**Kick-off memo: three-inch racing quadcopter**

Club pilots who race through gates want a small first-person-view quadcopter that arrives ready to fly and can be repaired at the track. We will build 2,000 a year. It belongs to the 130 mm class, measured diagonally between motors, and flies on three-inch propellers.

**Targets**
- With the propellers turning it fits within 210 x 180 mm, and it is no more than 120 mm high, for the carrying cases that clubs use.
- Take-off mass stays below 250 g, the usual limit for light drones.
- Static thrust is at least four times the take-off weight.
- It flies for three minutes on a pack, at 85 W average in mixed racing.
- The pilot can set the camera anywhere from level to 25 degrees up.
- A tumble from 2 m onto grass costs no more than propellers.
- One person changes a propeller at the track in two minutes with a simple tool. No propeller may work loose under throttle.
- It is flown outdoors in dry weather, with dust and cut grass about.

**What it must fit**
- Three-cell packs, 11.1 V, with XT30 plugs.
- Control boards with M3 holes on a 30.5 mm square or M2 holes on a 20 mm square.
- Replacement motors with M2 holes on 9 or 12 mm circles.
- M12 x 0.5 camera lenses and SMA video antennas.

**Cost**
Aim for a factory cost of 120 dollars with the pack, without the pilot's radio and goggles.

**Who makes it**
We are a small model-aircraft maker with our own machining, sheet-metal, printing and assembly rooms. Regular suppliers do moulding, casting, composites, heat treatment, finishing, rubber, circuit boards and standard parts.

The designer's answer:

Positions are in mm from the craft's centre: x to the pilot's left, y toward the tail. Heights are above the bottom plate's top face unless stated.

**1. What full throttle and a crash ask**
- I plan on 210 g, or 2.06 N. Four times that is 8.2 N, so each rotor must give 2.06 N. I aim for 2.8 N at 25,000 rpm, which is estimated to take 0.03 N m. The current limit in section 8 then holds each rotor to 2.24 N; the loads here and below keep the full 2.8.
- Shaft power per rotor is 0.03 x 2,618 rad/s = 79 W, in bursts.
- For crashes I assume 50 N sideways at a propeller hub and 100 g on the 12 g camera, which is 12 N.

**2. Three-inch discs round a camera**
- A square layout with a 130 mm diagonal puts the motors at 46 and 46. At y -29, where the camera sits, the discs would then reach in to x 12. The camera with its pivot screws reaches x 15.8. Moving it back runs it into the boards.
- I use a wide X: front motors at (±54, -39.6), rear at (±49, 39.6). The diagonal is √(103² + 79.2²) = 130.
- The price is tight gaps. Discs on one side pass at 79.4 - 76 = 3.4 mm, and a front disc passes the camera's pivot screw by about 1.4 mm.

**3. One plate that is also the arms**
- Bolt-on arms can be replaced singly, but they need overlaps and at least eight more screws. The cost aim decides for one routed plate with four arms. A broken arm then costs a plate.
- The plate is 2.5 thick. The front arm is 12 wide less a 3 mm slot. Full thrust 30 mm out gives 84 N mm / (9 x 2.5²/6) = 9 MPa. The 50 N crash load governs: along the arm, 20 above mid-plate, it gives 50 x 20 / 9.4 = 107 MPa. Across the arm, the twist is still to be worked out.
- Phenolic laminate would bear the flight loads but not the gates, and every craft here will race. Both plates are therefore 3K twill carbon-epoxy sheet, about five times as strong but dearer.
- The 1.5 mm top plate stands on four 30 mm aluminium standoffs. The level camera case reaches 27.7.

**4. Where a 70 mm pack can go**
- On the roof, the camera's fork and the antenna washer leave about 60 mm on the centreline. The pack therefore hangs under the belly, strapped against a rubber pad on a 2 mm riser that clears the screw heads.
- The roof then lifts off without disturbing the pack. In exchange, the craft lands on its strap and, but for a tray, on its battery. A pierced pack can burn, so a flat tray of the frame's carbon, 70 x 22 x 2.5, lies under it, bonded to the strap. The pack's sides and ends are still bare, which is an open hazard: the tray needs raised edges there. Drop tests must show whether 2.5 is enough; 11.5 mm of height is free.

**5. A motor that is mostly rim**
- An inner rotor in the same 17.7 mm would have its air gap at about 4 mm radius; an outer rotor has it at 6.6. Torque goes with the radius squared, so the inner one gives about 37%. I choose the outer rotor, direct on the propeller.
- The bought winding turns 3,100 rpm per volt, so 10 A gives 9.55/3,100 x 10 = 0.031 N m. At 11.1 V, less 10 A x 0.3 ohm, it turns about 25,000 rpm.
- The lasting rating is 0.014 N m. Hover needs 0.03 x 0.515/2.8 = 0.0055 N m.
- The flux ring is 1.1 thick behind the magnets. Half a magnet's width, 1.5 mm, at about 1.2 T gives about 1.6 T in the steel.
- The 7075 bell carries the propeller stud, so drive torque never passes through the 2 mm shaft. Thrust goes from the E-clip through a shim and the lower bearing to a shoulder in the base.
- The shim is picked from 0.2 to 0.6. That costs less than holding every depth tightly enough for a fixed shim.

**6. Propellers that tighten themselves**
- The polycarbonate propeller has three blades and a 5.03 bore on an M5 stud.
- Clockwise rotors have left-hand threads and red nuts; the others have right-hand threads and black nuts. Drag tightens each.
- The nuts are open hexagons, 5 high, with nylon locking rings. The stud stands 6.5 mm above the 6.5 mm hub, so that 1.5 passes beyond the ring. An 8 mm spanner turns them.
- Electrical braking acts the other way, so the first tightening still matters. A thrown propeller can injure, and a plain nut would have nothing but that tightening to hold it; the nylon ring still grips the thread once the nut has slackened.

**7. Looking up through the roof**
- The pivot is 14.6 below the roof and the lens head ends 26.5 ahead of it. A solid roof would stop the lens at about 17 degrees. The forked nose lets it reach 29.
- A bent steel bracket holds the camera on two M2 screws with wave washers, which are both pivot and clamp. At 1 mm, laser-cut and bent, it needs no press tool.

**8. Three boards, one battery socket, few loose leads**
- The power board is lowest, on the 30.5 square. The bought speed controller sits above it on the 20 square, and the flight controller is on top.
- Left free, four motors would draw 40 A at full throttle. The 0.55 Ah, 80 C pack is rated for 44 A, the XT30 for 40 A peak, which leaves the plug no margin, and each controller channel for 15 A against 10. To keep the plug cool, the speed controller's current limits are set to 8 A a motor, or 32 A in all. That still exceeds the plug's lasting 20 A, so how long it bears full throttle must be worked out. The propellers then turn at up to 25,000 x √0.8 = 22,400 rpm.
- The XT30 is soldered to a side tongue, so plugging loads the frame and not a loose lead.
- Motor leads run inward along the arms. The camera's lead has a slack bow for tilting, and the antenna's coax has a loop so that the jack drops out of the roof.
- Carbon screens radio, so the receiver's wire aerial stands out behind the tail.

**Making**
- Plates and battery tray: routed from sheet, the plates also drilled.
- Standoffs, motor bases, bells, flux rings and shafts: turned from bar, tube or rod. Bases and bells are then milled; shafts are hardened and ground.
- Propellers: injection moulded, one mould for each hand, 4,000 of each a year.
- Camera case and cover: moulded ABS. Only the case's pivot holes need slides.
- Bracket: laser-cut, bent twice, painted.
- Power board and flight controller: FR4, reflowed.
- Tape and rubber pads: die-cut.
- Bought: wound stators, magnets, bearings, clips, shims, lens and sensor, speed controller, radio modules, antenna, pack, plugs, propeller nuts, warning label and screws.

**Assembly**
1. Press the bearings into each base and bond the stator. Press the shaft into the bell, then bond the ring and magnets. Join the two, pick the shim and slide in the clip.
2. Stick the riser on the bare bottom plate and thread the strap. Screw on the motors.
3. Build the stack up to the speed controller and solder the feed, motor and harness leads from above. Add the flight controller.
4. Fit the bracket, camera and standoffs, then the receiver and video transmitter.
5. Plug in the leads, screw on the top plate, stick on its label and fit the antenna jack and antenna.
6. Set the 8 A limits and test motor directions before fitting propellers. Add the pad, tray, pack and plug last.

For service, the roof comes free once the antenna, its jack nut and four screws are off. The speed controller's screws lie partly under the battery pad, which must be peeled off.

**Check against the brief**
- 130 mm class, three-inch propellers: met, 130 and 76 mm.
- Envelope: met, 184 x 155 mm swept and 108.5 mm high to the antenna tip, within 210 x 180 and 120.
- Mass below 250 g: estimated at 210 g; to be weighed. At 8 A a motor, the thrust target allows 0.8 x 4 x 2.8 / 4 = 2.24 N, or 228 g.
- Thrust four times weight: 0.8 x 4 x 2.8 / 2.06 = 4.3 by estimate, at 8 A a motor; to be tested.
- Three minutes at 85 W: 0.55 Ah x 11.1 V = 6.1 Wh, or 3.4 minutes on 80% of the pack; to be tested.
- Camera from level to 25 degrees: met, 13.5 down to 29 up. Its grip in a knock is to be tested.
- 2 m tumble: to be tested. The belly pack and the upright antenna are the weak spots; the antenna's load on the 1.5 mm roof needs a sum first.
- Propeller change in two minutes: one nut each; to be timed. Staying tight: to be tested under braking.
- Dust and grass: to be tested. Air passes through the motors, and the bearing shields are their only seals.
- Pack, board, motor, lens and antenna fits: met, by an XT30 and room for the 70 x 22 x 15 pack, 3.2 holes at 30.5, 2.2 holes at 20, motor slots spanning 9 to 12, an M12 x 0.5 holder and an SMA jack.
- Repair at the track: not shown. Motor leads are soldered under the flight controller; they need plugs, or a repair kit with an iron.
- Ready to fly: not shown. A test flight on a workshop radio must join the assembly steps, and a guide to binding the pilot's own radio must go in the box.
- 2,000 a year: the processes suit it; capacity is to be confirmed.
- 120 dollars: not costed. The one-piece frame, picked shims, bent bracket and bought windings serve it.
- The motor supply has no fuse. Pulling the XT30 is the only hard isolation. A hand at the side tongue is between two propellers, and nose and tail are no better: the discs reach 39.6 + 38 = 77.6 fore and aft, the plates at most 55. The socket stays, and a label on the roof beside it says to disarm and let every propeller stop before reaching in, and to keep away until the pack is flat if one runs on. That doesn't close the matter: a fuse, and a cut-off pulled from above the discs, must be added.

Release waits for the drop tests on the battery tray, its raised edges, the fuse and the cut-off, because they guard people.

design.py (build123d, millimetres) builds the pieces and their assembly, and ends with product, the parts list, where each made piece names the folder of its shop programs. Its other words: bodies: what moves as one, the first standing still; joins: how the copies of a body hold; joints: a tree, each at 0 in the pose drawn; holds_by: the pair that keeps a setting, or hand, or load; flexible: thin and springy; stops: copies that meet at the end of a range; cables: drawn only; order: each copy with the way it comes from, and how far; show: about six seconds of the product at work; in_place: wound, tied or threaded where it sits; yearly: how many are made in a year; spec: the ratings, loads, sizes and flows of such a product; drives: what moves each axis; balances: it walks, flies, swims or balances; tolerances: datums, sizes and fits that matter, by piece. Part 1 of 2:

FILE: design.py
"""Three-inch FPV racing quadcopter on a 130 mm carbon frame. The nose points to -y, the pilot's left is +x."""
import math

from build123d import *


# ---- Battery, under the belly
BATTERY_L, BATTERY_W, BATTERY_H, BATTERY_R, BATTERY_Y = 70, 22, 15, 2.5, 3
TRAY_T = 2.5  # between the battery and its strap
PAD_L, PAD_W, PAD_T, PAD_R, PAD_Y = 63, 21, 1, 2, -0.5
RISER_L, RISER_W, RISER_T, RISER_Y = 42, 14, 2, -3  # lies between the screw heads, so that the pad covers them
STRAP_W, STRAP_T = 12, 1
XT_W, XT_H, XT_L, XT_NOSE, XT_PITCH, XT_BEVEL, XT_GRIP = 10, 5.2, 9, 6, 5, 1.2, 8  # XT30
XT_REACH, XT_PIN_D, XT_PIN_HOLE, XT_LEG, XT_LEG_D, XT_LEG_HOLE = 13.1, 1.6, 1.9, (5.5, 10), 0.8, 1  # XT30PW-M, board-mounted: mouth and legs from its pins
POWER_LEAD_D, POWER_BEND = 2.2, 7.5  # 18 AWG

# ---- Frame
BOTTOM_T, TOP_T = 2.5, 1.5
STANDOFF_D, STANDOFF_L, STANDOFF_CHAMFER, STANDOFF_TAP, STANDOFF_DRILL = 5, 30, 0.3, 7.5, 9
FRONT_POST, REAR_POST = (10.6, -50.6), (7.2, 22.9)
FRONT_MOTOR, REAR_MOTOR = (54, -39.6), (49, 39.6)
STACK_Y, STACK_PITCH, SMALL_PITCH = -5.8, 30.5, 20  # the two standard board patterns
M3_CLEAR, M2_CLEAR = 3.2, 2.2
DRILL_POINT = 140

# Bottom plate
FRONT_ARM_ANGLE, REAR_ARM_ANGLE, FRONT_PAD_ANGLE = -6, 26, -1
FRONT_ARM_W, REAR_ARM_W = 12, 13.4
MOTOR_PAD_W, MOTOR_PAD_END, MOTOR_PAD_SHOULDER, MOTOR_PAD_NECK, MOTOR_PAD_R = 19.6, 10.2, 6.3, 11.3, 3.5
ARM_SLOT_W, ARM_SLOT_L, ARM_SLOT_BACKS = 3, 20.5, (21.2, 23.6, 23.6, 21.2)
NOSE_X, NOSE_Y, NOSE_R = 14.2, -54.3, 4
WAIST_X, WAIST_L, NOTCH_X, NOTCH_L = 21.8, 21, 19, 37
FRONT_ROOT, FRONT_NOTCH, REAR_NOTCH, REAR_ROOT = 39.5, 35.8, 35, 33  # arm edges end so far from the motor
TAIL_ROOT, TAIL_TIP = (8, 31.3), (4.5, 40)
MOTOR_CIRCLES, MOTOR_RELIEF = (9, 12), 4.8  # 1104 and 1306 motor patterns
NOSE_HOLE, NOSE_SLOT, NOSE_SLOT_L, NOSE_SLOT_W = (8.5, -39), (5.5, -43), 5, 2.6
STRAP_SLOT_W, STRAP_SLOT_L = 2.4, 14.4
BELLY_WINDOW_W, BELLY_WINDOW_L, WINDOW_R = 9, 22, 2.5

# Top plate
PRONG_W, PRONG_ROOT_Y, FORK_Y, FORK_TIP_Y = 8, -31, -35.3, -30
TOP_X, TOP_FRONT_Y, TOP_REAR_Y, TOP_NECK, TOP_TAIL = 20.7, -20, 9.5, (10.6, 24), (5.7, 40.8)
SIDE_SLOT_W, SIDE_SLOT_L, SIDE_SLOT_Y, TOP_HOLE_D = 3, 21.3, -5.2, 3
EYE_D, EYE = 6.2, (6.3, 11.7)
TAIL_SLOT_W, TAIL_SLOT_L, TAIL_SLOT_Y = 4.3, 11, 22.5
ANTENNA_Y, ANTENNA_HOLE, ANTENNA_FLAT, ANTENNA_CORNER = 34.7, 6.5, 2.75, 1.3  # D-hole for an SMA bulkhead jack, 1/4-36
VENT_W, VENT_ANGLE = 1.5, -40
VENTS = [((2.4, -25.3), 8), ((2.4, -19.6), 8), ((6.9, -17.9), 2)]  # inner end and length
GRILLE_Y, GRILLE_PITCH, GRILLE_X, GRILLE_ANGLE = -0.1, 3.5, -5.6, 58
GRILLE_ENDS = (-6.6, 5.1, 9.4, -2.9)
LABEL_W, LABEL_L, LABEL_T, LABEL_Y = 26, 7, 0.2, 4.6  # between the grille and the eyes

# ---- Motor 1306, 9 teeth and 12 magnets
BASE_D, BASE_T, BASE_CHAMFER, BASE_VENT_W, BASE_VENT_AT = 16, 2.8, 0.4, 4.4, 6.6
COLLAR_D, TUBE_D, TUBE_BORE, LEAD_IN = 7.6, 6.6, 4.2, 0.2
STATOR_D, STATOR_H, STATOR_Z, TEETH, YOKE_D, TOOTH_W, SHOE_T, SHOE_GAP = 13, 6, 5, 9, 8.2, 1.3, 0.6, 1.1
COIL_T, COIL_END, GLUE_GAP = 0.8, 1.1, 0.03
BEARING_D, BEARING_W, BEARING_RECESS, BEARING_PRESS = 5, 2.5, 0.1, 0.01  # MR52ZZ
INNER_LAND, OUTER_LAND, SHIELD_BORE, SHIELD_T, BALL_D, BALLS = 3, 4, 3.2, 0.3, 0.8, 7
SHAFT_D, SHAFT_SLIDE, SHAFT_PRESS, SHAFT_END, SHAFT_IN_BELL, SHAFT_ROOM = 2, 0.007, 0.012, 0.8, 6, 0.8
SHOULDER_D, SHOULDER_T = 2.9, 0.5  # the shaft's shoulder stops it in the bell and bears on the upper bearing
SHIM_D, SHIM_T = 3, 0.4  # picked from 0.2 to 0.6 in steps of 0.1, for 0.02 to 0.12 of end play
CLIP_D, CLIP_T, CLIP_GROOVE, GROOVE_W = 4, 0.4, 1.5, 0.5  # DIN 6799 1.5; it lies clear below the base, and slides straight in
MAGNETS, MAGNET_ARC, AIR_GAP = 12, 24, 0.2
BELL_D, RING_BORE, RING_H, RING_Z, RING_CHAMFER = 17.7, 16.1, 8.5, 4.2, 0.15
MAGNET_BORE, SPIGOT_ROOM = 15.5, 0.2  # the flux ring's bore behind the magnets, and the room under the bell's spigot
BELL_RIM_Z, BELL_CROWN_Z, BELL_ROOF_Z, BELL_HUB_D, BELL_CHAMFER, SPIGOT_WALL = 13.2, 14.8, 13.1, 4.4, 0.3, 0.8
SEAT_D, SEAT_Z, STUD_D, STUD_L, STUD_THREAD, STUD_CHAMFER, M5_PITCH = 8.6, 15.5, 5, 13, 9, 0.6, 0.8
WINDOWS, WINDOW_W, WINDOW_AT, WINDOW_ARC = 5, 2.7, 5.85, 34

# ---- Propeller, 3 inches across, three blades, and its nut
PROP_D, BLADES, HUB_D, HUB_H, HUB_BORE, HUB_DRAFT, ROOT_R, TIP_R = 76, 3, 11, 6.5, 5.03, 1, 0.8, 1.5
BLADE = [  # radius, half width, height of the middle, drop from leading to trailing edge, thickness, camber
    (1.5, 3.7, 3.1, 3.2, 2, 0.2), (6.5, 4.4, 3.2, 4.5, 1.8, 0.3), (11, 5.1, 3.4, 5.7, 1.6, 0.4), (17, 5.8, 3.6, 6.5, 1.5, 0.4),
    (24, 6.4, 3.7, 6.8, 1.45, 0.4), (31, 6.8, 3.7, 6.6, 1.4, 0.4), (39, 6.6, 3.9, 5.9, 1.35, 0.3)]
# Share of the chord behind the nose, share of the thickness. Nose and trailing edge are round; the section is kept full for the melt
AEROFOIL = [(0, 0), (0.015, 0.5), (0.08, 0.86), (0.27, 1), (0.5, 1), (0.73, 0.92), (0.9, 0.72), (0.975, 0.4), (1, 0)]
NUT_AF, NUT_H = 8, 5  # the stud passes right through the nut and its nylon ring

# ---- Camera: its own z is the line of sight, from the pivot
PIVOT_Y, PIVOT_H, TILT, TILT_DOWN = -29, 15.4, 29, -13.5
WAVE_D, WAVE_T = 5, 0.5  # DIN 137 M2, pressed flat
BRACKET_T, BRACKET_W, BRACKET_R, BRACKET_TOP = 1, 9, 1, 10
BRACKET_SLOT_AT, BRACKET_SLOT_W, BRACKET_SLOT_ARC, BRACKET_SCREW_X = 6.5, 2, 14, 7
CAMERA_W, CASE_W, CASE_H, CASE_R, CASE_WALL, DRAFT = 26, 25.6, 24.6, 3.5, 1.5, 1
CASE_BACK, CASE_SHOULDER, CASE_NECK, CASE_FRONT, NECK_D, BARREL_D = -2.5, 6, 9.5, 16.5, 17.4, 16.2
CASE_BORE_Z = CASE_NECK - 0.8 * CASE_WALL
HOLDER_D, HOLDER_PLAY, HOLDER_FRONT, HOLDER_THREAD = 14, 0.2, CASE_FRONT + 0.2, 9  # M12 x 0.5 lens holder
CHEEK_W, INSERT_D, INSERT_L, INSERT_HOLE, CHEEK_DEPTH = 5, 3, 3, 2.92, 3.6  # the inserts are drawn without the knurl that melts into the wall
MIC_W, MIC_L, MIC_Y = 3, 2, 9.7
SENSOR_W, SENSOR_T, SENSOR_Z, SENSOR_SCREW, BOSS_D, BOSS_PILOT, BOSS_DEPTH = 18, 1, 0.5, 6.6, 3.8, 1.4, 5.6
COVER_T, COVER_R, COVER_LIP, WELL_D, WELL_BORE, WELL_FLOOR, COVER_WINDOW = 1.2, 1, 1.2, 5.6, 3.5, 1.2, (6.6, 3.6, 7)
LENS_THREAD, LENS_PITCH, LENS_BACK, LENS_HEAD, LENS_FRONT, LENS_D, GLASS_D = 12, 0.5, 9, 22, 26.5, 14, 9.6  # M12 x 0.5 board lens
LOCK_D, LOCK_T = 15, 2

# ---- Boards
BOARD_W, BOARD_T, BOARD_R, SPACER_H, SPACER_D, POST_H, POST_STUD, POST_AF = 36, 1.6, 3, 2, 6, 6, 5, 5.5
TONGUE_W, TONGUE_L, FEED_PAD, FEED_HOLE, POWER_PAD = 17, 7.5, (5.2, 22.3), 2.4, (1.4, 17.3)  # the rear tongue feeds the speed controller
XT_TONGUE_W, XT_TONGUE_L, XT_AT = 15, 9, (-15, 4)  # the right-hand tongue carries the battery's socket
ESC_W, ESC_L, ESC_T, ESC_SPACER_H, ESC_SPACER_D, ESC_PASS = 27, 32, 1.2, 6, 4, 4.5
NYLON_D, NYLON_T = 5, 0.5  # washers under the speed controller's screws
PHASE_PITCH, SIDE_PHASE, REAR_PHASE, SIGNAL_Y, FEED_Y = 2, (12.3, -4.4), (8.8, 14.8), 15, 13.5  # the speed controller's pads
SH_PITCH, SH_H, SH_DEPTH, SH_WALL, SH_PLUG, SH_GRIP = 1, 2.9, 4.25, 0.5, 2, 0.04  # JST SH
SIDE_SOCKET, FRONT_SOCKET, REAR_SOCKET_Y = (17.45, -1.5), (8, -17.45), 17.45  # mouths, from the board's middle
UPRIGHT_SOCKETS = [(-7.4, 8), (0.8, 8), (-7.4, -8)]  # camera, transmitter, receiver
USB_ROOM = 12.6  # kept free ahead of the XT30 for the grip of a USB Micro-B plug, 10.6 wide
CAMERA_SLACK = (4.5, -12.5, 15)  # the bow in the camera's lead, over the deck, which pays out as the camera tilts down

# ---- Radio modules, on the lower half of the frame so that the top plate lifts off free of leads
VTX_W, VTX_H, VTX_T, VTX_LIFT, VTX_LEADS_X = 20, 13, 3.5, 7, 3.5  # upright, tied to the rear standoffs
TIE_W, TIE_T, TIE_HEAD, TIE_LIFT = 2.5, 1, (5, 3.6, 4.7), 15
RX_W, RX_L, RX_H, RX_Y, RX_LEADS_X = 10, 11, 3, 32.5, -2  # on the tail
TAPE_W, TAPE_L, TAPE_T = 9, 10, 1
AERIAL_D, AERIAL_L, AERIAL_ANGLE = 1.4, 34, 32  # 31 of it, a quarter wave, stand clear of the plates

# ---- Antenna, SMA 1/4-36
SMA_D, SMA_PITCH, SMA_FLAT, SMA_STUD, SMA_ENGAGED = 6.35, 0.706, 2.625, 9, 4.5
SMA_AF, SMA_NUT_H, SMA_WASHER_D, SMA_WASHER_T, SMA_FLANGE_H, SMA_TAIL_D, SMA_TAIL_H, COAX_D = 8, 1.8, 10, 0.6, 2, 4, 8, 1.13
COUPLING_H, COUPLING_NECK_D, COUPLING_NECK_H, FERRULE_D, FERRULE_H = 8, 7.6, 2.5, 7.4, 1.6
WHIP_D, ANTENNA_H, CAP_H, CAP_SEAM = 6, 50, 5, 0.15

# ---- Levels above the floor
BATTERY_Z = STRAP_T + TRAY_T
PLATE_Z = BATTERY_Z + BATTERY_H + PAD_T + RISER_T
DECK_Z = PLATE_Z + BOTTOM_T
ROOF_Z = DECK_Z + STANDOFF_L
TOP_Z = ROOF_Z + TOP_T
PDB_Z = DECK_Z + SPACER_H
ESC_Z = DECK_Z + ESC_SPACER_H
FC_Z = PDB_Z + BOARD_T + POST_H
PIVOT_Z = DECK_Z + PIVOT_H
TUBE_TOP = STATOR_Z + STATOR_H
RING_SEAT_DEPTH = RING_Z + RING_H - TUBE_TOP + SPIGOT_ROOM
CLIP_Z = BEARING_RECESS - SHIM_T - CLIP_T
SHAFT_Z = CLIP_Z - (GROOVE_W - CLIP_T) / 2 - SHAFT_END
BELL_HUB_Z = TUBE_TOP + SHOULDER_T
SHAFT_L = BELL_HUB_Z + SHAFT_IN_BELL - SHAFT_Z
ANTENNA_Z = ROOF_Z + SMA_STUD - SMA_ENGAGED
VTX_Y, VTX_Z = REAR_POST[1] - (STANDOFF_D + VTX_T) / 2, DECK_Z + VTX_LIFT
RX_Z = DECK_Z + TAPE_T
STRAP_X = (BATTERY_W + STRAP_T) / 2

UP = (Align.CENTER, Align.CENTER, Align.MIN)
DOWN = (Align.CENTER, Align.CENTER, Align.MAX)


def polar(length, angle, start=(0, 0)):
    return start[0] + length * math.cos(math.radians(angle)), start[1] + length * math.sin(math.radians(angle))


def beside(motor, angle, along, across):
    """A place along and across the line that passes a motor at that angle."""
    return polar(across, angle + 90, polar(along, angle, motor))


def pair(point):
    return [(point[0], point[1]), (-point[0], point[1])]


def square(pitch, y=0):
    return [(a * pitch / 2, y + b * pitch / 2) for a in (1, -1) for b in (-1, 1)]


def point_depth(d):
    return d / 2 / math.tan(math.radians(DRILL_POINT / 2))


def section(*points):
    """The half section of a round piece, as (radius, height)."""
    with BuildSketch(Plane.XZ) as sketch:
        Polygon(*points, align=None)
    return sketch.sketch


def symmetric_outline(half):
    """An outline through corners (x, y, radius) and their mirror images."""
    corners = half + [(-x, y, r) for x, y, r in reversed(half) if x]
    with BuildSketch() as sketch:
        Polygon(*[corner[:2] for corner in corners], align=None)
        for x, y, r in corners:
            fillet(sketch.vertices().sort_by_distance((x, y, 0))[0], r)
    return sketch.sketch


# Front left, rear left, rear right, front right: place, line of the arm, hand (1 clockwise from above), blade angle, nut angle
MOTORS = [(FRONT_MOTOR, FRONT_ARM_ANGLE, 1, -8, -48), (REAR_MOTOR, REAR_ARM_ANGLE, -1, 33, 30),
          (pair(REAR_MOTOR)[1], 180 - REAR_ARM_ANGLE, 1, 23, -40), (pair(FRONT_MOTOR)[1], 180 - FRONT_ARM_ANGLE, -1, -46, 30)]
POSTS = pair(FRONT_POST) + pair(REAR_POST)
BRACKET_SCREWS = pair((BRACKET_SCREW_X, PIVOT_Y))
SCREW_ANGLES = range(45, 360, 90)
XT_PINS = [(XT_AT[0], XT_AT[1] + side * XT_PITCH / 2) for side in (1, -1)]  # minus, plus
XT_LEGS = [(XT_AT[0] - XT_LEG[1], XT_AT[1] + side * XT_LEG[0]) for side in (1, -1)]


# ---------------------------------------------------------------- frame
def motor_pad(motor, arm_angle, pad_angle, arm_w):
    """The corners of a motor pad, from the arm's front edge round to its rear edge."""
    w = MOTOR_PAD_W / 2
    return [(*beside(motor, arm_angle, -MOTOR_PAD_NECK, -arm_w / 2), 5), (*beside(motor, pad_angle, -MOTOR_PAD_SHOULDER, -w), 4),
            (*beside(motor, pad_angle, MOTOR_PAD_END, -w), MOTOR_PAD_R), (*beside(motor, pad_angle, MOTOR_PAD_END, w), MOTOR_PAD_R),
            (*beside(motor, pad_angle, -MOTOR_PAD_SHOULDER, w), 4), (*beside(motor, arm_angle, -MOTOR_PAD_NECK, arm_w / 2), 5)]


def make_bottom_plate():
    outline = symmetric_outline([
        (NOSE_X, NOSE_Y, NOSE_R), (*beside(FRONT_MOTOR, FRONT_ARM_ANGLE, -FRONT_ROOT, -FRONT_ARM_W / 2), 5),
        *motor_pad(FRONT_MOTOR, FRONT_ARM_ANGLE, FRONT_PAD_ANGLE, FRONT_ARM_W),
        (*beside(FRONT_MOTOR, FRONT_ARM_ANGLE, -FRONT_NOTCH, FRONT_ARM_W / 2), 3.5),
        (NOTCH_X, STACK_Y - NOTCH_L / 2, 5), (WAIST_X, STACK_Y - WAIST_L / 2, 10), (WAIST_X, STACK_Y + WAIST_L / 2, 10), (NOTCH_X, STACK_Y + NOTCH_L / 2, 5),
        (*beside(REAR_MOTOR, REAR_ARM_ANGLE, -REAR_NOTCH - 1, -REAR_ARM_W / 2), 4),
        *motor_pad(REAR_MOTOR, REAR_ARM_ANGLE, REAR_ARM_ANGLE, REAR_ARM_W),
        (*beside(REAR_MOTOR, REAR_ARM_ANGLE, -REAR_ROOT + 3, REAR_ARM_W / 2 + 0.8), 20), (*TAIL_ROOT, 2), (*TAIL_TIP, 3)])
    with BuildPart() as plate:
        with BuildSketch():
            add(outline)
            for (motor, angle, *_), back in zip(MOTORS, ARM_SLOT_BACKS):
                with Locations(polar(-back, angle, motor)):
                    SlotOverall(ARM_SLOT_L, ARM_SLOT_W, rotation=angle, mode=Mode.SUBTRACT)
                with Locations(motor):
                    Circle(MOTOR_RELIEF / 2, mode=Mode.SUBTRACT)
                    with PolarLocations(sum(MOTOR_CIRCLES) / 4, 4, angle + SCREW_ANGLES[0]):
                        SlotCenterToCenter((MOTOR_CIRCLES[1] - MOTOR_CIRCLES[0]) / 2, M2_CLEAR, mode=Mode.SUBTRACT)
            with Locations(*pair(NOSE_SLOT)):
                SlotOverall(NOSE_SLOT_L, NOSE_SLOT_W, rotation=90, mode=Mode.SUBTRACT)
            with Locations(*pair((STRAP_X, STACK_Y))):
                SlotOverall(STRAP_SLOT_L, STRAP_SLOT_W, rotation=90, mode=Mode.SUBTRACT)
            with Locations((0, STACK_Y)):
                RectangleRounded(BELLY_WINDOW_W, BELLY_WINDOW_L, WINDOW_R, mode=Mode.SUBTRACT)
        extrude(amount=BOTTOM_T, dir=(0, 0, 1))
        with Locations(*POSTS, *square(STACK_PITCH, STACK_Y)):
            Hole(M3_CLEAR / 2)
        with Locations(*square(SMALL_PITCH, STACK_Y), *pair(NOSE_HOLE), *BRACKET_SCREWS):
            Hole(M2_CLEAR / 2)
    return plate.part


def vent_paths():
    """The centre lines of the top plate's narrow vents, each a chain of lines and arcs."""
    rows = [GRILLE_Y - k * GRILLE_PITCH for k in range(4)]
    lean = GRILLE_PITCH / math.tan(math.radians(GRILLE_ANGLE))
    start, turn, tip, end = GRILLE_ENDS
    paths = [[Line((side * at[0], at[1]), (side * polar(length, VENT_ANGLE, at)[0], polar(length, VENT_ANGLE, at)[1]))] for at, length in VENTS for side in (1, -1)]
    paths.append([*Polyline((start, rows[0]), (turn, rows[0]), (turn - lean, rows[1]), (GRILLE_X, rows[1])).edges(),
                  ThreePointArc((GRILLE_X, rows[1]), (GRILLE_X - GRILLE_PITCH, rows[2]), (GRILLE_X, rows[3]))])
    paths.append(list(FilletPolyline((tip, rows[0]), (tip - 3 * lean, rows[3]), (end, rows[3]), radius=5).edges()))
    paths.append([Line((GRILLE_X, rows[2]), (tip - 2 * lean, rows[2]))])
    return [[piece.edge() for piece in path] for path in paths]


def d_shape(diameter, flat, corner=0):
    """A round with one flat, toward +y."""
    with BuildSketch() as shape:
        Circle(diameter / 2)
        with Locations((0, flat)):
            Rectangle(diameter, diameter, align=(Align.CENTER, Align.MIN), mode=Mode.SUBTRACT)
        if corner:
            fillet(shape.vertices().group_by(Axis.Y)[-1], corner)
    return shape.sketch


def make_top_plate():
    inner, outer, tip = FRONT_POST[0] - PRONG_W / 2, FRONT_POST[0] + PRONG_W / 2, FRONT_POST[1] - PRONG_W / 2
    outline = symmetric_outline([(0, FORK_TIP_Y, 3), (inner, FORK_Y, 6), (inner, tip, 3.9), (outer, tip, 3.9), (outer, PRONG_ROOT_Y, 16),
                                 (TOP_X, TOP_FRONT_Y, 14), (TOP_X, TOP_REAR_Y, 9), (*TOP_NECK, 35), (*TOP_TAIL, 6)])
    lines, keyed = [edge for path in vent_paths() for edge in path], d_shape(ANTENNA_HOLE, ANTENNA_FLAT, ANTENNA_CORNER)
    with BuildPart() as plate:
        with BuildSketch():
            add(outline)
            with Locations(*pair((STACK_PITCH / 2, SIDE_SLOT_Y))):
                SlotOverall(SIDE_SLOT_L, SIDE_SLOT_W, rotation=90, mode=Mode.SUBTRACT)
            with Locations((0, TAIL_SLOT_Y)):
                SlotOverall(TAIL_SLOT_L, TAIL_SLOT_W, rotation=90, mode=Mode.SUBTRACT)
            for line in lines:
                SlotArc(line, VENT_W, mode=Mode.SUBTRACT)
            with Locations((0, ANTENNA_Y)):
                add(keyed, mode=Mode.SUBTRACT)
        extrude(amount=TOP_T, dir=(0, 0, 1))
        for places, d in ((POSTS, M3_CLEAR), (square(STACK_PITCH, STACK_Y), TOP_HOLE_D), (pair(EYE), EYE_D)):
            with Locations(*places):
                Hole(d / 2)
    return plate.part


def make_standoff():
    """M3 at both ends. The diamond knurl is rolled on the lathe and drawn as a plain round."""
    hole = section((0, 0), (1.8, 0), (1.5, 0.3), (1.5, STANDOFF_TAP), (1.25, STANDOFF_TAP), (1.25, STANDOFF_DRILL), (0, STANDOFF_DRILL + point_depth(2.5)))
    with BuildPart() as standoff:
        Cylinder(STANDOFF_D / 2, STANDOFF_L / 2, align=UP)
        chamfer(standoff.edges().sort_by(Axis.Z)[0], STANDOFF_CHAMFER)
        revolve(hole, Axis.Z, mode=Mode.SUBTRACT)
        mirror(about=Plane.XY.offset(STANDOFF_L / 2))
    return standoff.part


# ---------------------------------------------------------------- motor
def make_motor_base():
    """The arm and the leads lie toward -x."""
    seat, low, high = (BEARING_D - BEARING_PRESS) / 2, BEARING_RECESS + BEARING_W, TUBE_TOP - BEARING_W
    profile = section((seat + LEAD_IN, 0), (BASE_D / 2, 0), (BASE_D / 2, BASE_T - BASE_CHAMFER), (BASE_D / 2 - BASE_CHAMFER, BASE_T), (COLLAR_D / 2, BASE_T),
                      (COLLAR_D / 2, STATOR_Z), (TUBE_D / 2, STATOR_Z), (TUBE_D / 2, TUBE_TOP - LEAD_IN), (TUBE_D / 2 - LEAD_IN, TUBE_TOP),
                      (seat + LEAD_IN, TUBE_TOP), (seat, TUBE_TOP - LEAD_IN), (seat, high), (TUBE_BORE / 2, high), (TUBE_BORE / 2, low), (seat, low), (seat, LEAD_IN))
    with BuildPart() as base:
        revolve(profile, Axis.Z)
        with BuildSketch():
            with PolarLocations(BASE_VENT_AT + BASE_VENT_W / 2, 4):
                SlotCenterToCenter(BASE_VENT_W, BASE_VENT_W)
        extrude(amount=BASE_T, mode=Mode.SUBTRACT)
        with PolarLocations(MOTOR_CIRCLES[1] / 2, 4, SCREW_ANGLES[0]):
            Hole(1)  # M2
    return base.part


def make_stator_core():
    with BuildPart() as core:
        with BuildSketch():
            Circle(STATOR_D / 2)
            Circle(STATOR_D / 2 - SHOE_T, mode=Mode.SUBTRACT)
            with PolarLocations(STATOR_D / 2, TEETH, 180 / TEETH):
                Rectangle(3 * SHOE_T, SHOE_GAP, mode=Mode.SUBTRACT)
            with PolarLocations((STATOR_D - SHOE_T) / 4, TEETH):
                Rectangle((STATOR_D - SHOE_T) / 2, TOOTH_W)
            Circle(YOKE_D / 2)
            Circle((TUBE_D + GLUE_GAP) / 2, mode=Mode.SUBTRACT)
        extrude(amount=STATOR_H)
    return core.part


def make_stator_winding():
    """Nine coils, and the ring of wire that links them under the stack."""
    inner, outer = YOKE_D / 2 + 0.05, STATOR_D / 2 - SHOE_T - 0.2
    with BuildPart() as winding:
        with BuildSketch(Plane.YZ.offset(inner)):
            with Locations((0, STATOR_H / 2)):
                RectangleRounded(TOOTH_W + 2 * COIL_T, STATOR_H + 2 * COIL_END, 1.3)
                Rectangle(TOOTH_W, STATOR_H, mode=Mode.SUBTRACT)
        coil = extrude(amount=outer - inner, mode=Mode.PRIVATE)
        with PolarLocations(0, TEETH):
            add(coil)
        with Locations((0, 0, -COIL_END + 0.3)):
            Torus((inner + outer) / 2, 0.4)
    return winding.part


def make_bearing_outer():
    with BuildPart() as ring:
        Cylinder(BEARING_D / 2, BEARING_W, align=UP)
        chamfer(ring.edges().filter_by(GeomType.CIRCLE), 0.1)
        Hole(SHIELD_BORE / 2)
        with Locations((0, 0, BEARING_W / 2)):
            Cylinder(OUTER_LAND / 2, BEARING_W - 2 * SHIELD_T, mode=Mode.SUBTRACT)
            Torus((INNER_LAND + OUTER_LAND) / 4, BALL_D / 2 + 0.01, mode=Mode.SUBTRACT)
    return ring.part


def make_bearing_inner():
    with BuildPart() as ring:
        Cylinder(INNER_LAND / 2, BEARING_W, align=UP)
        Hole(SHAFT_D / 2)
        with Locations((0, 0, BEARING_W / 2)):
            with PolarLocations((INNER_LAND + OUTER_LAND) / 4, BALLS, 10):
                Sphere(BALL_D / 2)
    return ring.part


def make_ring(outside, bore, height, align=UP):
    """Spacers, shims, washers and inserts."""
    with BuildPart() as ring:
        Cylinder(outside / 2, height, align=align)
        Hole(bore / 2)
    return ring.part


def make_motor_shaft():
    with BuildPart() as shaft:
        Cylinder((SHAFT_D - SHAFT_SLIDE) / 2, SHAFT_L, align=UP)
        with Locations((0, 0, SHAFT_L)):
            Cylinder((SHAFT_D + SHAFT_PRESS) / 2, SHAFT_IN_BELL, align=DOWN)
        with Locations((0, 0, TUBE_TOP - SHAFT_Z)):
            Cylinder(SHOULDER_D / 2, SHOULDER_T, align=UP)
        rims = shaft.edges().filter_by(GeomType.CIRCLE).sort_by(Axis.Z)
        chamfer([rims[0], rims[-1]], LEAD_IN)
        with BuildSketch(Plane.XY.offset(SHAFT_END)):
            Circle(SHAFT_D)
            Circle(CLIP_GROOVE / 2, mode=Mode.SUBTRACT)
        extrude(amount=GROOVE_W, mode=Mode.SUBTRACT)
    return shaft.part


def make_clip():
    with BuildPart() as clip:
        with BuildSketch():
            Circle(CLIP_D / 2)
            Circle(CLIP_GROOVE / 2, mode=Mode.SUBTRACT)
            Polygon((0, -0.5), (CLIP_D / 2, -0.9), (CLIP_D / 2, 0.9), (0, 0.5), align=None, mode=Mode.SUBTRACT)
        extrude(amount=CLIP_T)
    return clip.part


def make_bell():
    """Drawn at its height over the pad. The stud's M5 thread is left-handed on clockwise rotors."""
    spigot, ring_top, hub, top = (RING_BORE - GLUE_GAP) / 2, RING_Z + RING_H, BELL_HUB_Z, SEAT_Z + STUD_L
    bore, floor = SHAFT_D / 2, hub + SHAFT_IN_BELL + SHAFT_ROOM
    profile = section((bore + LEAD_IN, hub), (BELL_HUB_D / 2, hub), (BELL_HUB_D / 2, BELL_ROOF_Z), (spigot - SPIGOT_WALL, BELL_ROOF_Z),
                      (spigot - SPIGOT_WALL, TUBE_TOP), (spigot - LEAD_IN, TUBE_TOP), (spigot, TUBE_TOP + LEAD_IN), (spigot, ring_top), (BELL_D / 2, ring_top),
                      (BELL_D / 2, BELL_RIM_Z), (BELL_D / 2 - BELL_CHAMFER, BELL_RIM_Z + BELL_CHAMFER), (SEAT_D / 2, BELL_CROWN_Z), (SEAT_D / 2, SEAT_Z), (STUD_D / 2, SEAT_Z),
                      (STUD_D / 2, top - STUD_CHAMFER), (STUD_D / 2 - STUD_CHAMFER, top), (0, top), (0, floor + point_depth(2 * bore)), (bore, floor), (bore, hub + LEAD_IN))
    with BuildPart() as bell:
        revolve(profile, Axis.Z)
        with BuildSketch(Plane.XY.offset(BELL_ROOF_Z - 0.5)):
            for k in range(WINDOWS):
                with BuildLine(mode=Mode.PRIVATE) as path:
                    CenterArc((0, 0), WINDOW_AT, 360 * k / WINDOWS - WINDOW_ARC / 2, WINDOW_ARC)
                SlotArc(path.edge(), WINDOW_W)
        extrude(amount=SEAT_Z - BELL_ROOF_Z + 0.5, mode=Mode.SUBTRACT)
    return bell.part


def make_flux_ring():
    """The full wall carries the magnets' flux; the counterbore takes the bell's spigot."""
    with BuildPart() as ring:
        Cylinder(BELL_D / 2, RING_H, align=UP)
        with Locations((0, 0, RING_H)):
            CounterBoreHole(MAGNET_BORE / 2, RING_BORE / 2, RING_SEAT_DEPTH)
        rims = ring.edges().filter_by(GeomType.CIRCLE).group_by(Axis.Z)
        chamfer(rims[0] + rims[-1], RING_CHAMFER)
    return ring.part


def make_magnet():
    inner, outer = STATOR_D / 2 + AIR_GAP, (MAGNET_BORE - GLUE_GAP) / 2
    with BuildPart() as magnet:
        revolve(section((inner, 0), (outer, 0), (outer, STATOR_H), (inner, STATOR_H)), Axis.Z, MAGNET_ARC)
    return magnet.part


# ---------------------------------------------------------------- propeller
def mean_point(row, share):
    """A place on a section's mean line, that share of the chord behind the leading edge."""
    radius, half, middle, drop, _, camber = row
    t = 2 * share - 1
    return Vector(radius, half * t, middle - drop / 2 * t + camber * (1 - t * t))


def blade_section(row):
    """One closed curve from the trailing edge along the face, round the nose and along the back."""
    stations = [(-1, *station) for station in reversed(AEROFOIL[1:])] + [(1, *station) for station in AEROFOIL[:-1]]
    points = [mean_point(row, share) + Vector(0, 0, side * row[4] * thickness / 2) for side, share, thickness in stations]
    return Wire([Edge.make_spline(points, periodic=True, parameters=[side * math.acos(1 - 2 * share) for side, share, _ in stations] + [math.pi])])


def make_blade():
    with BuildPart() as blade:
        add(Solid.make_loft([blade_section(row) for row in BLADE]))
        with BuildSketch(Plane.XY.offset(-HUB_H / 2)) as plan:
            Rectangle(PROP_D, 2 * BLADE[-1][1] + 0.6)
            Circle(PROP_D / 2, mode=Mode.INTERSECT)
            fillet(plan.vertices().filter_by(lambda v: v.X > 0 and abs(v.Y) > 1), TIP_R)
        extrude(amount=2 * HUB_H, dir=(0, 0, 1), mode=Mode.INTERSECT)
    return blade.part


def make_propeller(hand):
    """hand: 1 turns clockwise from above, -1 anticlockwise. The bore is reamed for the M5 stud, which takes the central gate away."""
    blade, end = make_blade(), HUB_D / 2 - HUB_H / 2 * math.tan(math.radians(HUB_DRAFT))
    hub = section((0, 0), (end, 0), (HUB_D / 2, HUB_H / 2), (end, HUB_H), (0, HUB_H))
    with BuildPart() as propeller:
        revolve(hub.rotate(Axis.Z, 180 / BLADES), Axis.Z)
        with PolarLocations(0, BLADES):
            add(blade)
        fillet(propeller.faces().filter_by(GeomType.CONE).edges().filter_by(GeomType.BSPLINE), ROOT_R)
        Hole(HUB_BORE / 2)
        if hand < 0:
            mirror(about=Plane.XZ, mode=Mode.REPLACE)
    return propeller.part


def make_propeller_nut():
    """M5, left-handed (red) on clockwise rotors and right-handed (black) on the others. Its nylon locking ring is drawn in one with it."""
    return make_nut(NUT_AF, NUT_H, STUD_D)


# ---------------------------------------------------------------- camera
def make_camera_bracket():
    with BuildPart() as bracket:
        with BuildSketch(Plane.XZ) as bent:
            Rectangle(CAMERA_W + 2 * BRACKET_T, PIVOT_H + BRACKET_TOP, align=(Align.CENTER, Align.MIN))
            with Locations((0, BRACKET_T)):
                Rectangle(CAMERA_W, PIVOT_H + BRACKET_TOP, align=(Align.CENTER, Align.MIN), mode=Mode.SUBTRACT)
            fillet(bent.vertices().group_by(Axis.Y)[1], BRACKET_R)
            fillet(bent.vertices().group_by(Axis.Y)[0], BRACKET_R + BRACKET_T)
        extrude(amount=BRACKET_W, both=True)
        extrude(Plane.YZ * Pos(0, PIVOT_H) * bracket_ear(), amount=CAMERA_W, both=True, mode=Mode.INTERSECT)
        with Locations(*pair((BRACKET_SCREW_X, 0))):
            Hole(M2_CLEAR / 2)
    return bracket.part


def bracket_ear():
    """The side of the bracket, about its pivot."""
    with BuildSketch() as ear:
        with Locations((0, BRACKET_TOP - PIVOT_H * 1.5)):
            SlotOverall(PIVOT_H * 3, BRACKET_W, rotation=90)
        Circle(M2_CLEAR / 2, mode=Mode.SUBTRACT)
        for angle in (90, 270):
            with BuildLine(mode=Mode.PRIVATE) as path:
                CenterArc((0, 0), BRACKET_SLOT_AT, angle - BRACKET_SLOT_ARC / 2, BRACKET_SLOT_ARC)
            SlotArc(path.edge(), BRACKET_SLOT_W, mode=Mode.SUBTRACT)
    return ear.sketch


def case_body(wall):
    """The camera's drafted box, hipped front and barrel; with a wall, the room inside them."""
    lean = (CASE_SHOULDER - CASE_BACK) * math.tan(math.radians(DRAFT))
    shoulder, neck = CASE_SHOULDER - wall * 0.6, CASE_NECK - wall * 0.8
    neck_r = HOLDER_D / 2 + 0.4 if wall else NECK_D / 2
    rows = [(CASE_BACK, CASE_W / 2 - wall, CASE_H / 2 - wall, CASE_R - wall), (shoulder, CASE_W / 2 - wall - lean, CASE_H / 2 - wall - lean, CASE_R - wall),
            (neck, neck_r, neck_r, neck_r - 0.3)]
    with BuildPart() as body:
        for z, x, y, r in rows:
            with BuildSketch(Plane.XY.offset(z)):
                RectangleRounded(2 * x, 2 * y, r)
        loft(ruled=True)
        if not wall:
            revolve(section((0, neck), (BARREL_D / 2 + 0.4, neck), (BARREL_D / 2 + 0.1, neck + 0.6), (BARREL_D / 2, CASE_FRONT - 0.3), (BARREL_D / 2 - 0.3, CASE_FRONT), (0, CASE_FRONT)), Axis.Z)
    return body.part


def case_room():
    """What the core forms: the room and the barrel's bore, less the board's bosses and the pivot cheeks, with the pilot holes."""
    room, seat, bore, length = case_body(CASE_WALL), SENSOR_Z + SENSOR_T, (HOLDER_D + HOLDER_PLAY) / 2, CASE_FRONT - CASE_BORE_Z
    with BuildPart() as core:
        add(room)
        with Locations((0, 0, CASE_BORE_Z)):
            Cone(bore + length * math.tan(math.radians(DRAFT)), bore, length, align=UP)
        with Locations(*[(x, y, seat) for x, y in square(2 * SENSOR_SCREW)]):
            Cone(BOSS_D / 2, BOSS_D / 2 + 0.1, CASE_NECK - seat, align=UP, mode=Mode.SUBTRACT)
            Cone(BOSS_PILOT / 2 + 0.03, BOSS_PILOT / 2 - 0.03, BOSS_DEPTH, align=UP)
        with BuildSketch(Plane.XY.offset(CASE_NECK)):
            with Locations(*pair((CAMERA_W / 2, 0))):
                RectangleRounded(2 * CHEEK_DEPTH + 0.4, CHEEK_W + 0.4, 1)
        extrude(amount=CASE_BACK - CASE_NECK, taper=DRAFT, mode=Mode.SUBTRACT)
    return core.part


def case_outside():
    body = case_body(0)
    with BuildPart() as outside:
        add(body)
        with BuildSketch(Plane.YZ):
            Circle(CHEEK_W / 2)
            Rectangle(CHEEK_W, -CASE_BACK, align=(Align.CENTER, Align.MAX))
        extrude(amount=CAMERA_W / 2, both=True)
    return outside.part


def make_camera_case():
    outside, room = case_outside(), case_room()
    with BuildPart() as case:
        add(outside)
        add(room, mode=Mode.SUBTRACT)
        with Locations((0, MIC_Y, CASE_SHOULDER - 2)):
            Box(MIC_W, MIC_L, CASE_NECK, align=UP, mode=Mode.SUBTRACT)  # microphone window
        with Locations(*[Plane.YZ.offset(x) for x in (CAMERA_W / 2, -CAMERA_W / 2)]):
            Cylinder(INSERT_HOLE / 2, 2 * CHEEK_DEPTH + 1, mode=Mode.SUBTRACT)
    return case.part


def make_camera_cover():
    """Four wells sink the screw heads and press the sensor board on its bosses."""
    back, wells = CASE_BACK - COVER_T, square(2 * SENSOR_SCREW)
    with BuildPart() as cover:
        with BuildSketch(Plane.XY.offset(CASE_BACK)):
            RectangleRounded(CASE_W, CASE_H, CASE_R)
        extrude(amount=-COVER_T, taper=3 * DRAFT)
        fillet(cover.edges().group_by(Axis.Z)[0], COVER_R)  # swings clear of the power board
        with Locations(*[(x, y, CASE_BACK) for x, y in wells]):
            Cone(WELL_D / 2, WELL_D / 2 - 0.1, SENSOR_Z - CASE_BACK, align=UP)
        fillet([edge for face in cover.faces().filter_by(Plane.XY) for wire in face.inner_wires() for edge in wire.edges()], COVER_T / 3)
        with Locations(*[(0, side * (CASE_H / 2 - CASE_WALL - 0.7), CASE_BACK) for side in (1, -1)]):
            Box(COVER_WINDOW[0], 1, COVER_LIP, align=UP)
        with Locations(*[(x, y, back) for x, y in wells]):
            Cone(WELL_BORE / 2 + 0.1, WELL_BORE / 2, SENSOR_Z - WELL_FLOOR - back, align=UP, mode=Mode.SUBTRACT)
            Hole(1)
        with Locations((0, COVER_WINDOW[2], back)):
            Box(*COVER_WINDOW[:2], COVER_T, align=UP, mode=Mode.SUBTRACT)
    return cover.part


def make_sensor_board():
    with BuildPart() as board:
        with BuildSketch():
            RectangleRounded(SENSOR_W, SENSOR_W, 2)
            with Locations(*square(2 * SENSOR_SCREW)):
                Circle(1, mode=Mode.SUBTRACT)
        extrude(amount=SENSOR_T)
        with Locations((0, 0, SENSOR_T)):
            Box(8, 8, 1.4, align=UP)  # image sensor
        with Locations((0, (SENSOR_W - MIC_L) / 2 + 0.1, SENSOR_T)):
            Box(MIC_W, MIC_L - 0.2, 1, align=UP)  # microphone
        Box(6, 6, 0.9, align=DOWN)  # video processor
    return board.part


def make_lens_holder():
    """The sensor's dark chamber: sealed to the board, and shut by the lens.."""
    with BuildPart() as holder:
        with Locations((0, 0, SENSOR_Z + SENSOR_T)):
            Cylinder(HOLDER_D / 2, HOLDER_FRONT - SENSOR_Z - SENSOR_T, align=UP)
        chamfer(holder.edges().sort_by(Axis.Z)[-1], LEAD_IN)
        Hole(LENS_THREAD / 2)
    return holder.part


def make_lens():
    r = LENS_D / 2
    profile = section((4, LENS_BACK), (LENS_THREAD / 2 - 0.3, LENS_BACK), (LENS_THREAD / 2, LENS_BACK + 0.3), (LENS_THREAD / 2, LENS_HEAD - 0.8), (r, LENS_HEAD),
                      (r, LENS_FRONT - 0.4), (r - 0.4, LENS_FRONT), (r - 1.1, LENS_FRONT), (r - 1.3, LENS_FRONT - 0.4), (GLASS_D / 2, LENS_FRONT - 0.5),
                      (GLASS_D / 2, LENS_FRONT - 1), (GLASS_D / 2 + 0.5, LENS_FRONT - 1), (GLASS_D / 2 + 0.5, LENS_FRONT - 2.5), (0, LENS_FRONT - 2.5), (0, LENS_BACK + 1), (4, LENS_BACK + 1))
    with BuildPart() as lens:
        revolve(profile, Axis.Z)
    return lens.part


def make_lens_glass():
    with BuildPart() as glass:
        with BuildSketch(Plane.XZ):
            with BuildLine():
                Polyline((0, LENS_FRONT - 0.1), (0, LENS_FRONT - 2.5), (GLASS_D / 2 + 0.5, LENS_FRONT - 2.5), (GLASS_D / 2 + 0.5, LENS_FRONT - 1), (GLASS_D / 2, LENS_FRONT - 1))
                TangentArc((0, LENS_FRONT - 0.1), (GLASS_D / 2, LENS_FRONT - 1), tangent=(1, 0))
            make_face()
        revolve(axis=Axis.Z)
    return glass.part


def make_lock_ring():
    with BuildPart() as ring:
        with BuildSketch():
            Circle(LOCK_D / 2)
            Circle(LENS_THREAD / 2, mode=Mode.SUBTRACT)
            with PolarLocations(LOCK_D / 2, 36):
                Rectangle(0.4, 0.4, rotation=45, mode=Mode.SUBTRACT)
        extrude(amount=LOCK_T)
    return ring.part


# ---------------------------------------------------------------- electronics
def make_power_board():
    with BuildPart() as board:
        with BuildSketch() as outline:
            RectangleRounded(BOARD_W, BOARD_W, BOARD_R)
            square_corners = outline.vertices()
            with Locations((0, BOARD_W / 2)):
                Rectangle(TONGUE_W, 2 * TONGUE_L)
            with Locations((-BOARD_W / 2, XT_AT[1])):
                Rectangle(2 * XT_TONGUE_L, XT_TONGUE_W)
            fillet(outline.vertices().filter_by(lambda v: all(v.distance_to(corner) > 0.1 for corner in square_corners)), 1)
        extrude(amount=BOARD_T)
        for places, d in ((square(STACK_PITCH), M3_CLEAR), (square(SMALL_PITCH), ESC_PASS), (pair(FEED_PAD), FEED_HOLE), (XT_PINS, XT_PIN_HOLE), (XT_LEGS, XT_LEG_HOLE)):
            with Locations(*places):
                Hole(d / 2)
    return board.part


def make_flight_controller():
    with BuildPart() as board:
        with BuildSketch():
            RectangleRounded(BOARD_W, BOARD_W, BOARD_R)
        extrude(amount=BOARD_T)
        with Locations(*square(STACK_PITCH)):
            Hole(M3_CLEAR / 2)
    return board.part


def make_speed_controller():
    """Four three-phase bridges on top, their four processors below.."""
    with BuildPart() as board:
        with BuildSketch():
            Rectangle(ESC_W, ESC_L)
            with Locations(*square(STACK_PITCH)):
                Circle(POST_AF * 0.7, mode=Mode.SUBTRACT)
        extrude(amount=ESC_T)
        with Locations((0, -3, ESC_T)):
            with GridLocations(3.3, 3.9, 4, 6):
                Box(3, 3, 0.8, align=UP)
        with Locations(*[(x, y, 0) for y in (-3, 3) for x in (-10, 10)]):
            Box(3, 3, 0.8, align=DOWN)
        with Locations(*square(SMALL_PITCH)):
            Hole(M2_CLEAR / 2)
    return board.part


def make_socket(ways):
    """JST SH housing: its mouth lies on z = 0 and opens upward."""
    width = (ways + 2) * SH_PITCH
    with BuildPart() as socket:
        Box(width, SH_H, SH_DEPTH, align=DOWN)
        Box(width - 2 * SH_WALL, SH_H - 2 * SH_WALL, SH_DEPTH - 1.25, align=DOWN, mode=Mode.SUBTRACT)
        with Locations((0, SH_H / 2 - SH_WALL, 0)):
            Box(1, 0.6, SH_DEPTH - 1.25, align=DOWN)  # key
    return socket.part


def make_plug(ways):
    width = (ways + 2) * SH_PITCH - 2 * SH_WALL + SH_GRIP
    with BuildPart() as plug:
        Box(width, SH_H - 2 * SH_WALL, SH_DEPTH - 1.25, align=DOWN)
        with Locations((0, SH_H / 2 - SH_WALL, 0)):
            Box(1, 0.6, SH_DEPTH - 1.25, align=DOWN, mode=Mode.SUBTRACT)
        Box(width + 0.6, SH_H - 0.3, SH_PLUG, align=UP)
    return plug.part


def make_module(width, length, height):
    """A board in its shrink sleeve, or the battery in its wrap."""
    with BuildPart() as module:
        Box(width, length, height, align=UP)
        fillet(module.edges().filter_by(Axis.Y), min(BATTERY_R, height / 3))
    return module.part


def make_pad(width, length, thickness):
    with BuildPart() as pad:
        with BuildSketch():
            RectangleRounded(width, length, PAD_R)
        extrude(amount=thickness)
    return pad.part


def make_tray():
    """Under the battery, with its edges eased for the strap and the battery's wrap."""
    with BuildPart() as tray:
        with BuildSketch():
            RectangleRounded(BATTERY_W, BATTERY_L, PAD_R)
        extrude(amount=TRAY_T)
        rims = tray.edges().group_by(Axis.Z)
        chamfer(rims[0] + rims[-1], STRAP_T / 2)
    return tray.part


def make_strap():
    """Round the plate, the battery and its tray."""
    with BuildSketch() as inside:
        with Locations((0, STRAP_T)):
            Rectangle(BATTERY_W, DECK_Z - STRAP_T, align=(Align.CENTER, Align.MIN))
        fillet(inside.vertices(), STRAP_T / 2)
    with BuildPart() as strap:
        with BuildSketch(Plane.XZ):
            offset(inside.sketch, STRAP_T)
            add(inside.sketch, mode=Mode.SUBTRACT)
        extrude(amount=STRAP_W / 2, both=True)
    return strap.part


def make_tie():
    """Round the video transmitter and both rear standoffs, with its head behind them."""
    back = REAR_POST[1] + STANDOFF_D / 2
    with BuildSketch() as inside:
        with Locations((0, back)):
            Rectangle(VTX_W, STANDOFF_D + VTX_T, align=(Align.CENTER, Align.MAX))
        fillet(inside.vertices().group_by(Axis.Y)[0], VTX_T / 3)
        fillet(inside.vertices().group_by(Axis.Y)[-1], STANDOFF_D / 2)
    with BuildPart() as tie:
        with BuildSketch():
            offset(inside.sketch, TIE_T)
            add(inside.sketch, mode=Mode.SUBTRACT)
        extrude(amount=TIE_W / 2, both=True)
        with Locations((0, back, 0)):
            Box(*TIE_HEAD, align=(Align.CENTER, Align.MIN, Align.CENTER))
    return tie.part


def make_receiver():
    """With its wire aerial, which a stiff sleeve holds out behind the tail and below the rotors."""
    module = make_module(RX_W, RX_L, RX_H)
    with BuildPart() as receiver:
        add(module)
        with BuildSketch(Plane((RX_LEADS_X, RX_L / 2 - AERIAL_D, RX_H / 2), z_dir=(*polar(1, 90 + AERIAL_ANGLE), 0))):
            Circle(AERIAL_D / 2)
        extrude(amount=AERIAL_L + AERIAL_D)
        fillet(receiver.faces().sort_by(Axis.Y)[-1].edges(), AERIAL_D / 3)
    return receiver.part


def xt_outline(less):
    """The XT30's keyed section: square at plus, bevelled at minus."""
    with BuildSketch() as outline:
        Rectangle(XT_W - 2 * less, XT_H - 2 * less)
        chamfer(outline.vertices().group_by(Axis.X)[0], XT_BEVEL - less / 2)
    return outline.sketch


def make_xt_male():
    """Its mouth lies on z = 0; pins and legs go down into the board, toward -y."""
    outside, mouth, tip = xt_outline(0), xt_outline(0.6), -XT_H / 2 - BOARD_T - 0.5
    with BuildPart() as plug:
        extrude(outside, amount=-XT_L)
        extrude(mouth, amount=-XT_NOSE, mode=Mode.SUBTRACT)
        for side in (1, -1):
            with Locations((side * XT_PITCH / 2, 0, -0.5)):
                Cylinder(1, XT_NOSE, align=DOWN)
            with BuildLine(Plane.YZ.offset(side * XT_PITCH / 2)):
                FilletPolyline((0, -XT_L), (0, -XT_REACH), (tip, -XT_REACH), radius=XT_PIN_D)
            with BuildSketch(Plane.XY.offset(-XT_L)):
                with Locations((side * XT_PITCH / 2, 0)):
                    Circle(XT_PIN_D / 2)
            sweep()
            with Locations(Location((side * XT_LEG[0], -XT_H / 2, XT_LEG[1] - XT_REACH), (-90, 0, 0))):
                Box(2, 2, XT_H / 2, align=UP)
                Cylinder(XT_LEG_D / 2, -tip - XT_H / 2, align=DOWN)
    return plug.part

def make_xt_female():
    outside, nose = xt_outline(0), xt_outline(0.58)
    with BuildPart() as plug:
        extrude(outside, amount=XT_GRIP)
        chamfer(plug.edges().group_by(Axis.Z)[-1], 0.6)
        extrude(nose, amount=-XT_NOSE)
        with Locations(*pair((XT_PITCH / 2, 0))):
            Cylinder(1, XT_NOSE, align=DOWN, mode=Mode.SUBTRACT)
    return plug.part


def make_nut(across, height, thread, blind=None):
    corner = across / math.sqrt(3)
    bevel = (corner - across / 2) * math.tan(math.radians(30))
    rim = section((0, 0), (across / 2 - 0.05, 0), (corner + 0.05, bevel + 0.05), (corner + 0.05, height - bevel - 0.05), (across / 2 - 0.05, height), (0, height))
    with BuildPart() as nut:
        with BuildSketch():
            RegularPolygon(corner, 6)
        extrude(amount=height)
        revolve(rim, Axis.Z, mode=Mode.INTERSECT)
        Cylinder(thread / 2, blind or height, align=UP, mode=Mode.SUBTRACT)
    return nut.part


def make_post():
    body = make_nut(POST_AF, POST_H, 3, blind=POST_H - 1.2)
    with BuildPart() as post:
        add(body)
        with Locations((0, 0, POST_H)):
            Cylinder(1.5, POST_STUD, align=UP)
        chamfer(post.edges().sort_by(Axis.Z)[-1], 0.3)
    return post.part


def make_antenna_jack():
    """Straight SMA bulkhead jack."""
    flange, stud = make_nut(SMA_AF, SMA_FLANGE_H, COAX_D), d_shape(SMA_D, SMA_FLAT)
    with BuildPart() as jack:
        extrude(stud, amount=SMA_STUD)
        chamfer(jack.edges().group_by(Axis.Z)[-1], 0.4)
        with Locations((0, 0, -SMA_FLANGE_H)):
            add(flange)
        Cylinder(SMA_TAIL_D / 2, SMA_TAIL_H, align=DOWN)
    return jack.part


def make_coupling_nut():
    hexagon = make_nut(SMA_AF, COUPLING_H - COUPLING_NECK_H, SMA_D)
    with BuildPart() as nut:
        Cylinder(COUPLING_NECK_D / 2, COUPLING_NECK_H, align=UP)
        Hole(SMA_D / 2)
        with Locations((0, 0, COUPLING_NECK_H)):
            add(hexagon)
    return nut.part


def make_ferrule():
    top = COUPLING_H + FERRULE_H
    profile = section((0, SMA_ENGAGED), (SMA_D / 2, SMA_ENGAGED), (SMA_D / 2, COUPLING_H), (FERRULE_D / 2, COUPLING_H), (FERRULE_D / 2, top - 0.4), (FERRULE_D / 2 - 0.4, top),
                      (2, top), (2, top + 4), (0.6, top + 4), (0.6, ANTENNA_H - 6), (0, ANTENNA_H - 6))
    with BuildPart() as ferrule:
        revolve(profile, Axis.Z)
    return ferrule.part


def make_whip():
    ferrule, foot, r, cap = make_ferrule(), COUPLING_H + FERRULE_H, WHIP_D / 2, ANTENNA_H - CAP_H
    with BuildPart() as whip:
        with BuildSketch(Plane.XZ):
            with BuildLine():
                Polyline((0, ANTENNA_H), (0, foot), (r, foot), (r, cap - 2 * CAP_SEAM), (r - CAP_SEAM, cap - CAP_SEAM), (r, cap))
                Spline((r, cap), (r * 0.62, ANTENNA_H - 1.3), (0, ANTENNA_H), tangents=((0, 1), (-1, 0)))
            make_face()
        revolve(axis=Axis.Z)
        add(ferrule, mode=Mode.SUBTRACT)
    return whip.part


def make_screw(d, length, head_d, head_h, key=None, dome=True):
    """Button or cap head with a hexagon socket, or pan head with a cross recess."""
    top = head_d * (0.26 if key else 0.3) if dome else head_d / 2 - 0.15
    side = head_h * (0.15 if key else 0.45) if dome else head_h - 0.15
    with BuildPart() as screw:
        with BuildSketch(Plane.XZ):
            with BuildLine():
                Polyline((top, head_h), (0, head_h), (0, -length), (d * 0.38, -length), (d / 2, d * 0.12 - length), (d / 2, 0), (head_d / 2, 0), (head_d / 2, side))
                RadiusArc((head_d / 2, side), (top, head_h), -head_d / 2)
            make_face()
        revolve(axis=Axis.Z)
        with BuildSketch(Plane.XY.offset(head_h)):
            if key:
                RegularPolygon(key / 2, 6, major_radius=False)
            else:
                Rectangle(head_d / 2, d / 5)
                Rectangle(d / 5, head_d / 2)
        extrude(amount=-0.6 * head_h, mode=Mode.SUBTRACT)
    return screw.part


# ---------------------------------------------------------------- places
FLIP = Rot(180, 0, 0)
STATORS = [Pos(*at, DECK_Z) * Rot(0, 0, arm) for at, arm, *_ in MOTORS]
ROTORS = [Pos(*at, DECK_Z) * Rot(0, 0, blade) for at, _, _, blade, _ in MOTORS]
NUTS = [Pos(*at, DECK_Z + SEAT_Z + HUB_H) * Rot(0, 0, angle) for at, *_, angle in MOTORS]
BEARING_ZS = (BEARING_RECESS, TUBE_TOP - BEARING_W)
CAMERA = Pos(0, PIVOT_Y, PIVOT_Z) * Rot(90 - TILT, 0, 0)
SIDES = [Rot(0, 90, 0), Rot(0, -90, 0)]
STACK, SMALL = square(STACK_PITCH, STACK_Y), square(SMALL_PITCH, STACK_Y)
FC_TOP = Pos(0, STACK_Y, FC_Z + BOARD_T)
LYING = [FC_TOP * Pos(x, y, SH_H / 2) * Rot(0, 0, turn) * Rot(90, 0, 0)
         for x, y, turn in ((*SIDE_SOCKET, 90), (0, REAR_SOCKET_Y, 180), *[(x, y, 0) for x, y in pair(FRONT_SOCKET)])]
UPRIGHT = [FC_TOP * Pos(x, y, SH_DEPTH) for x, y in UPRIGHT_SOCKETS]
CAMERA_SOCKET = CAMERA * Pos(0, COVER_WINDOW[2], SENSOR_Z - SH_DEPTH) * FLIP
XT = Plane((XT_AT[0] - XT_REACH, STACK_Y + XT_AT[1], PDB_Z + BOARD_T + XT_H / 2), x_dir=(0, -1, 0), z_dir=(-1, 0, 0)).location

if __name__ == "__main__":
    standoff, base, core, winding, ring, magnet = make_standoff(), make_motor_base(), make_stator_core(), make_stator_winding(), make_flux_ring(), make_magnet()
    bell, shaft, clip, nut, outer = make_bell(), make_motor_shaft(), make_clip(), make_propeller_nut(), make_bearing_outer()
    inner, shim = make_bearing_inner(), make_ring(SHIM_D, SHAFT_D + 0.05, SHIM_T)
    clockwise, anticlockwise = make_propeller(1), make_propeller(-1)
    frame_screw, motor_screw, short_screw = make_screw(3, 8, 5.7, 1.65, 2), make_screw(2, 5, 3.8, 2, 1.5, dome=False), make_screw(2, 4, 3.5, 1.3, 1.3)
    stack_screw, small_screw, case_screw = make_screw(3, 10, 5.6, 2.4), make_screw(2, 12, 4, 1.3), make_screw(1.7, 6, 3.2, 1.4)
    spacer, small_spacer, washer = make_ring(SPACER_D, M3_CLEAR, SPACER_H), make_ring(ESC_SPACER_D, M2_CLEAR, ESC_SPACER_H), make_ring(WAVE_D, M2_CLEAR, WAVE_T)
    small_washer, bracket_screw = make_ring(NYLON_D, M2_CLEAR, NYLON_T), make_screw(2, 5, 4, 0.8)
    post, stack_nut, small_nut, insert = make_post(), make_nut(5.5, 2.4, 3), make_nut(4, 1.6, 2), make_ring(INSERT_D, 2, INSERT_L, DOWN)
    socket_8, socket_4, plug_4 = make_socket(8), make_socket(4), make_plug(4)
    assembly = Compound(children=[
        Pos(0, 0, PLATE_Z) * make_bottom_plate(),  # Bottom plate-1
        Pos(0, 0, ROOF_Z) * make_top_plate(),  # Top plate-1
        Pos(0, LABEL_Y, TOP_Z) * make_pad(LABEL_W, LABEL_L, LABEL_T),  # Warning label-1
        *[Pos(*at, DECK_Z) * standoff for at in POSTS],  # Standoff
        *[Pos(*at, z) * turn * frame_screw for z, turn in ((PLATE_Z, FLIP), (TOP_Z, Location())) for at in POSTS],  # Frame screw, thread lock
        *[at * base for at in STATORS],  # Motor base
        *[at * Pos(0, 0, STATOR_Z) * core for at in STATORS],  # Stator core
        *[at * Pos(0, 0, STATOR_Z) * winding for at in STATORS],  # Stator winding
        *[at * Pos(0, 0, z) * outer for at in STATORS for z in BEARING_ZS],  # Bearing outer ring
        *[at * Pos(0, 0, z) * inner for at in ROTORS for z in BEARING_ZS],  # Bearing inner ring
        *[at * Pos(*polar(MOTOR_CIRCLES[1] / 2, a), -BOTTOM_T) * FLIP * motor_screw for at in STATORS for a in SCREW_ANGLES],  # Motor screw, thread lock
        *[at * bell for at in ROTORS[0::2]],  # Bell CW
        *[at * bell for at in ROTORS[1::2]],  # Bell CCW
        *[at * Pos(0, 0, RING_Z) * ring for at in ROTORS],  # Flux ring
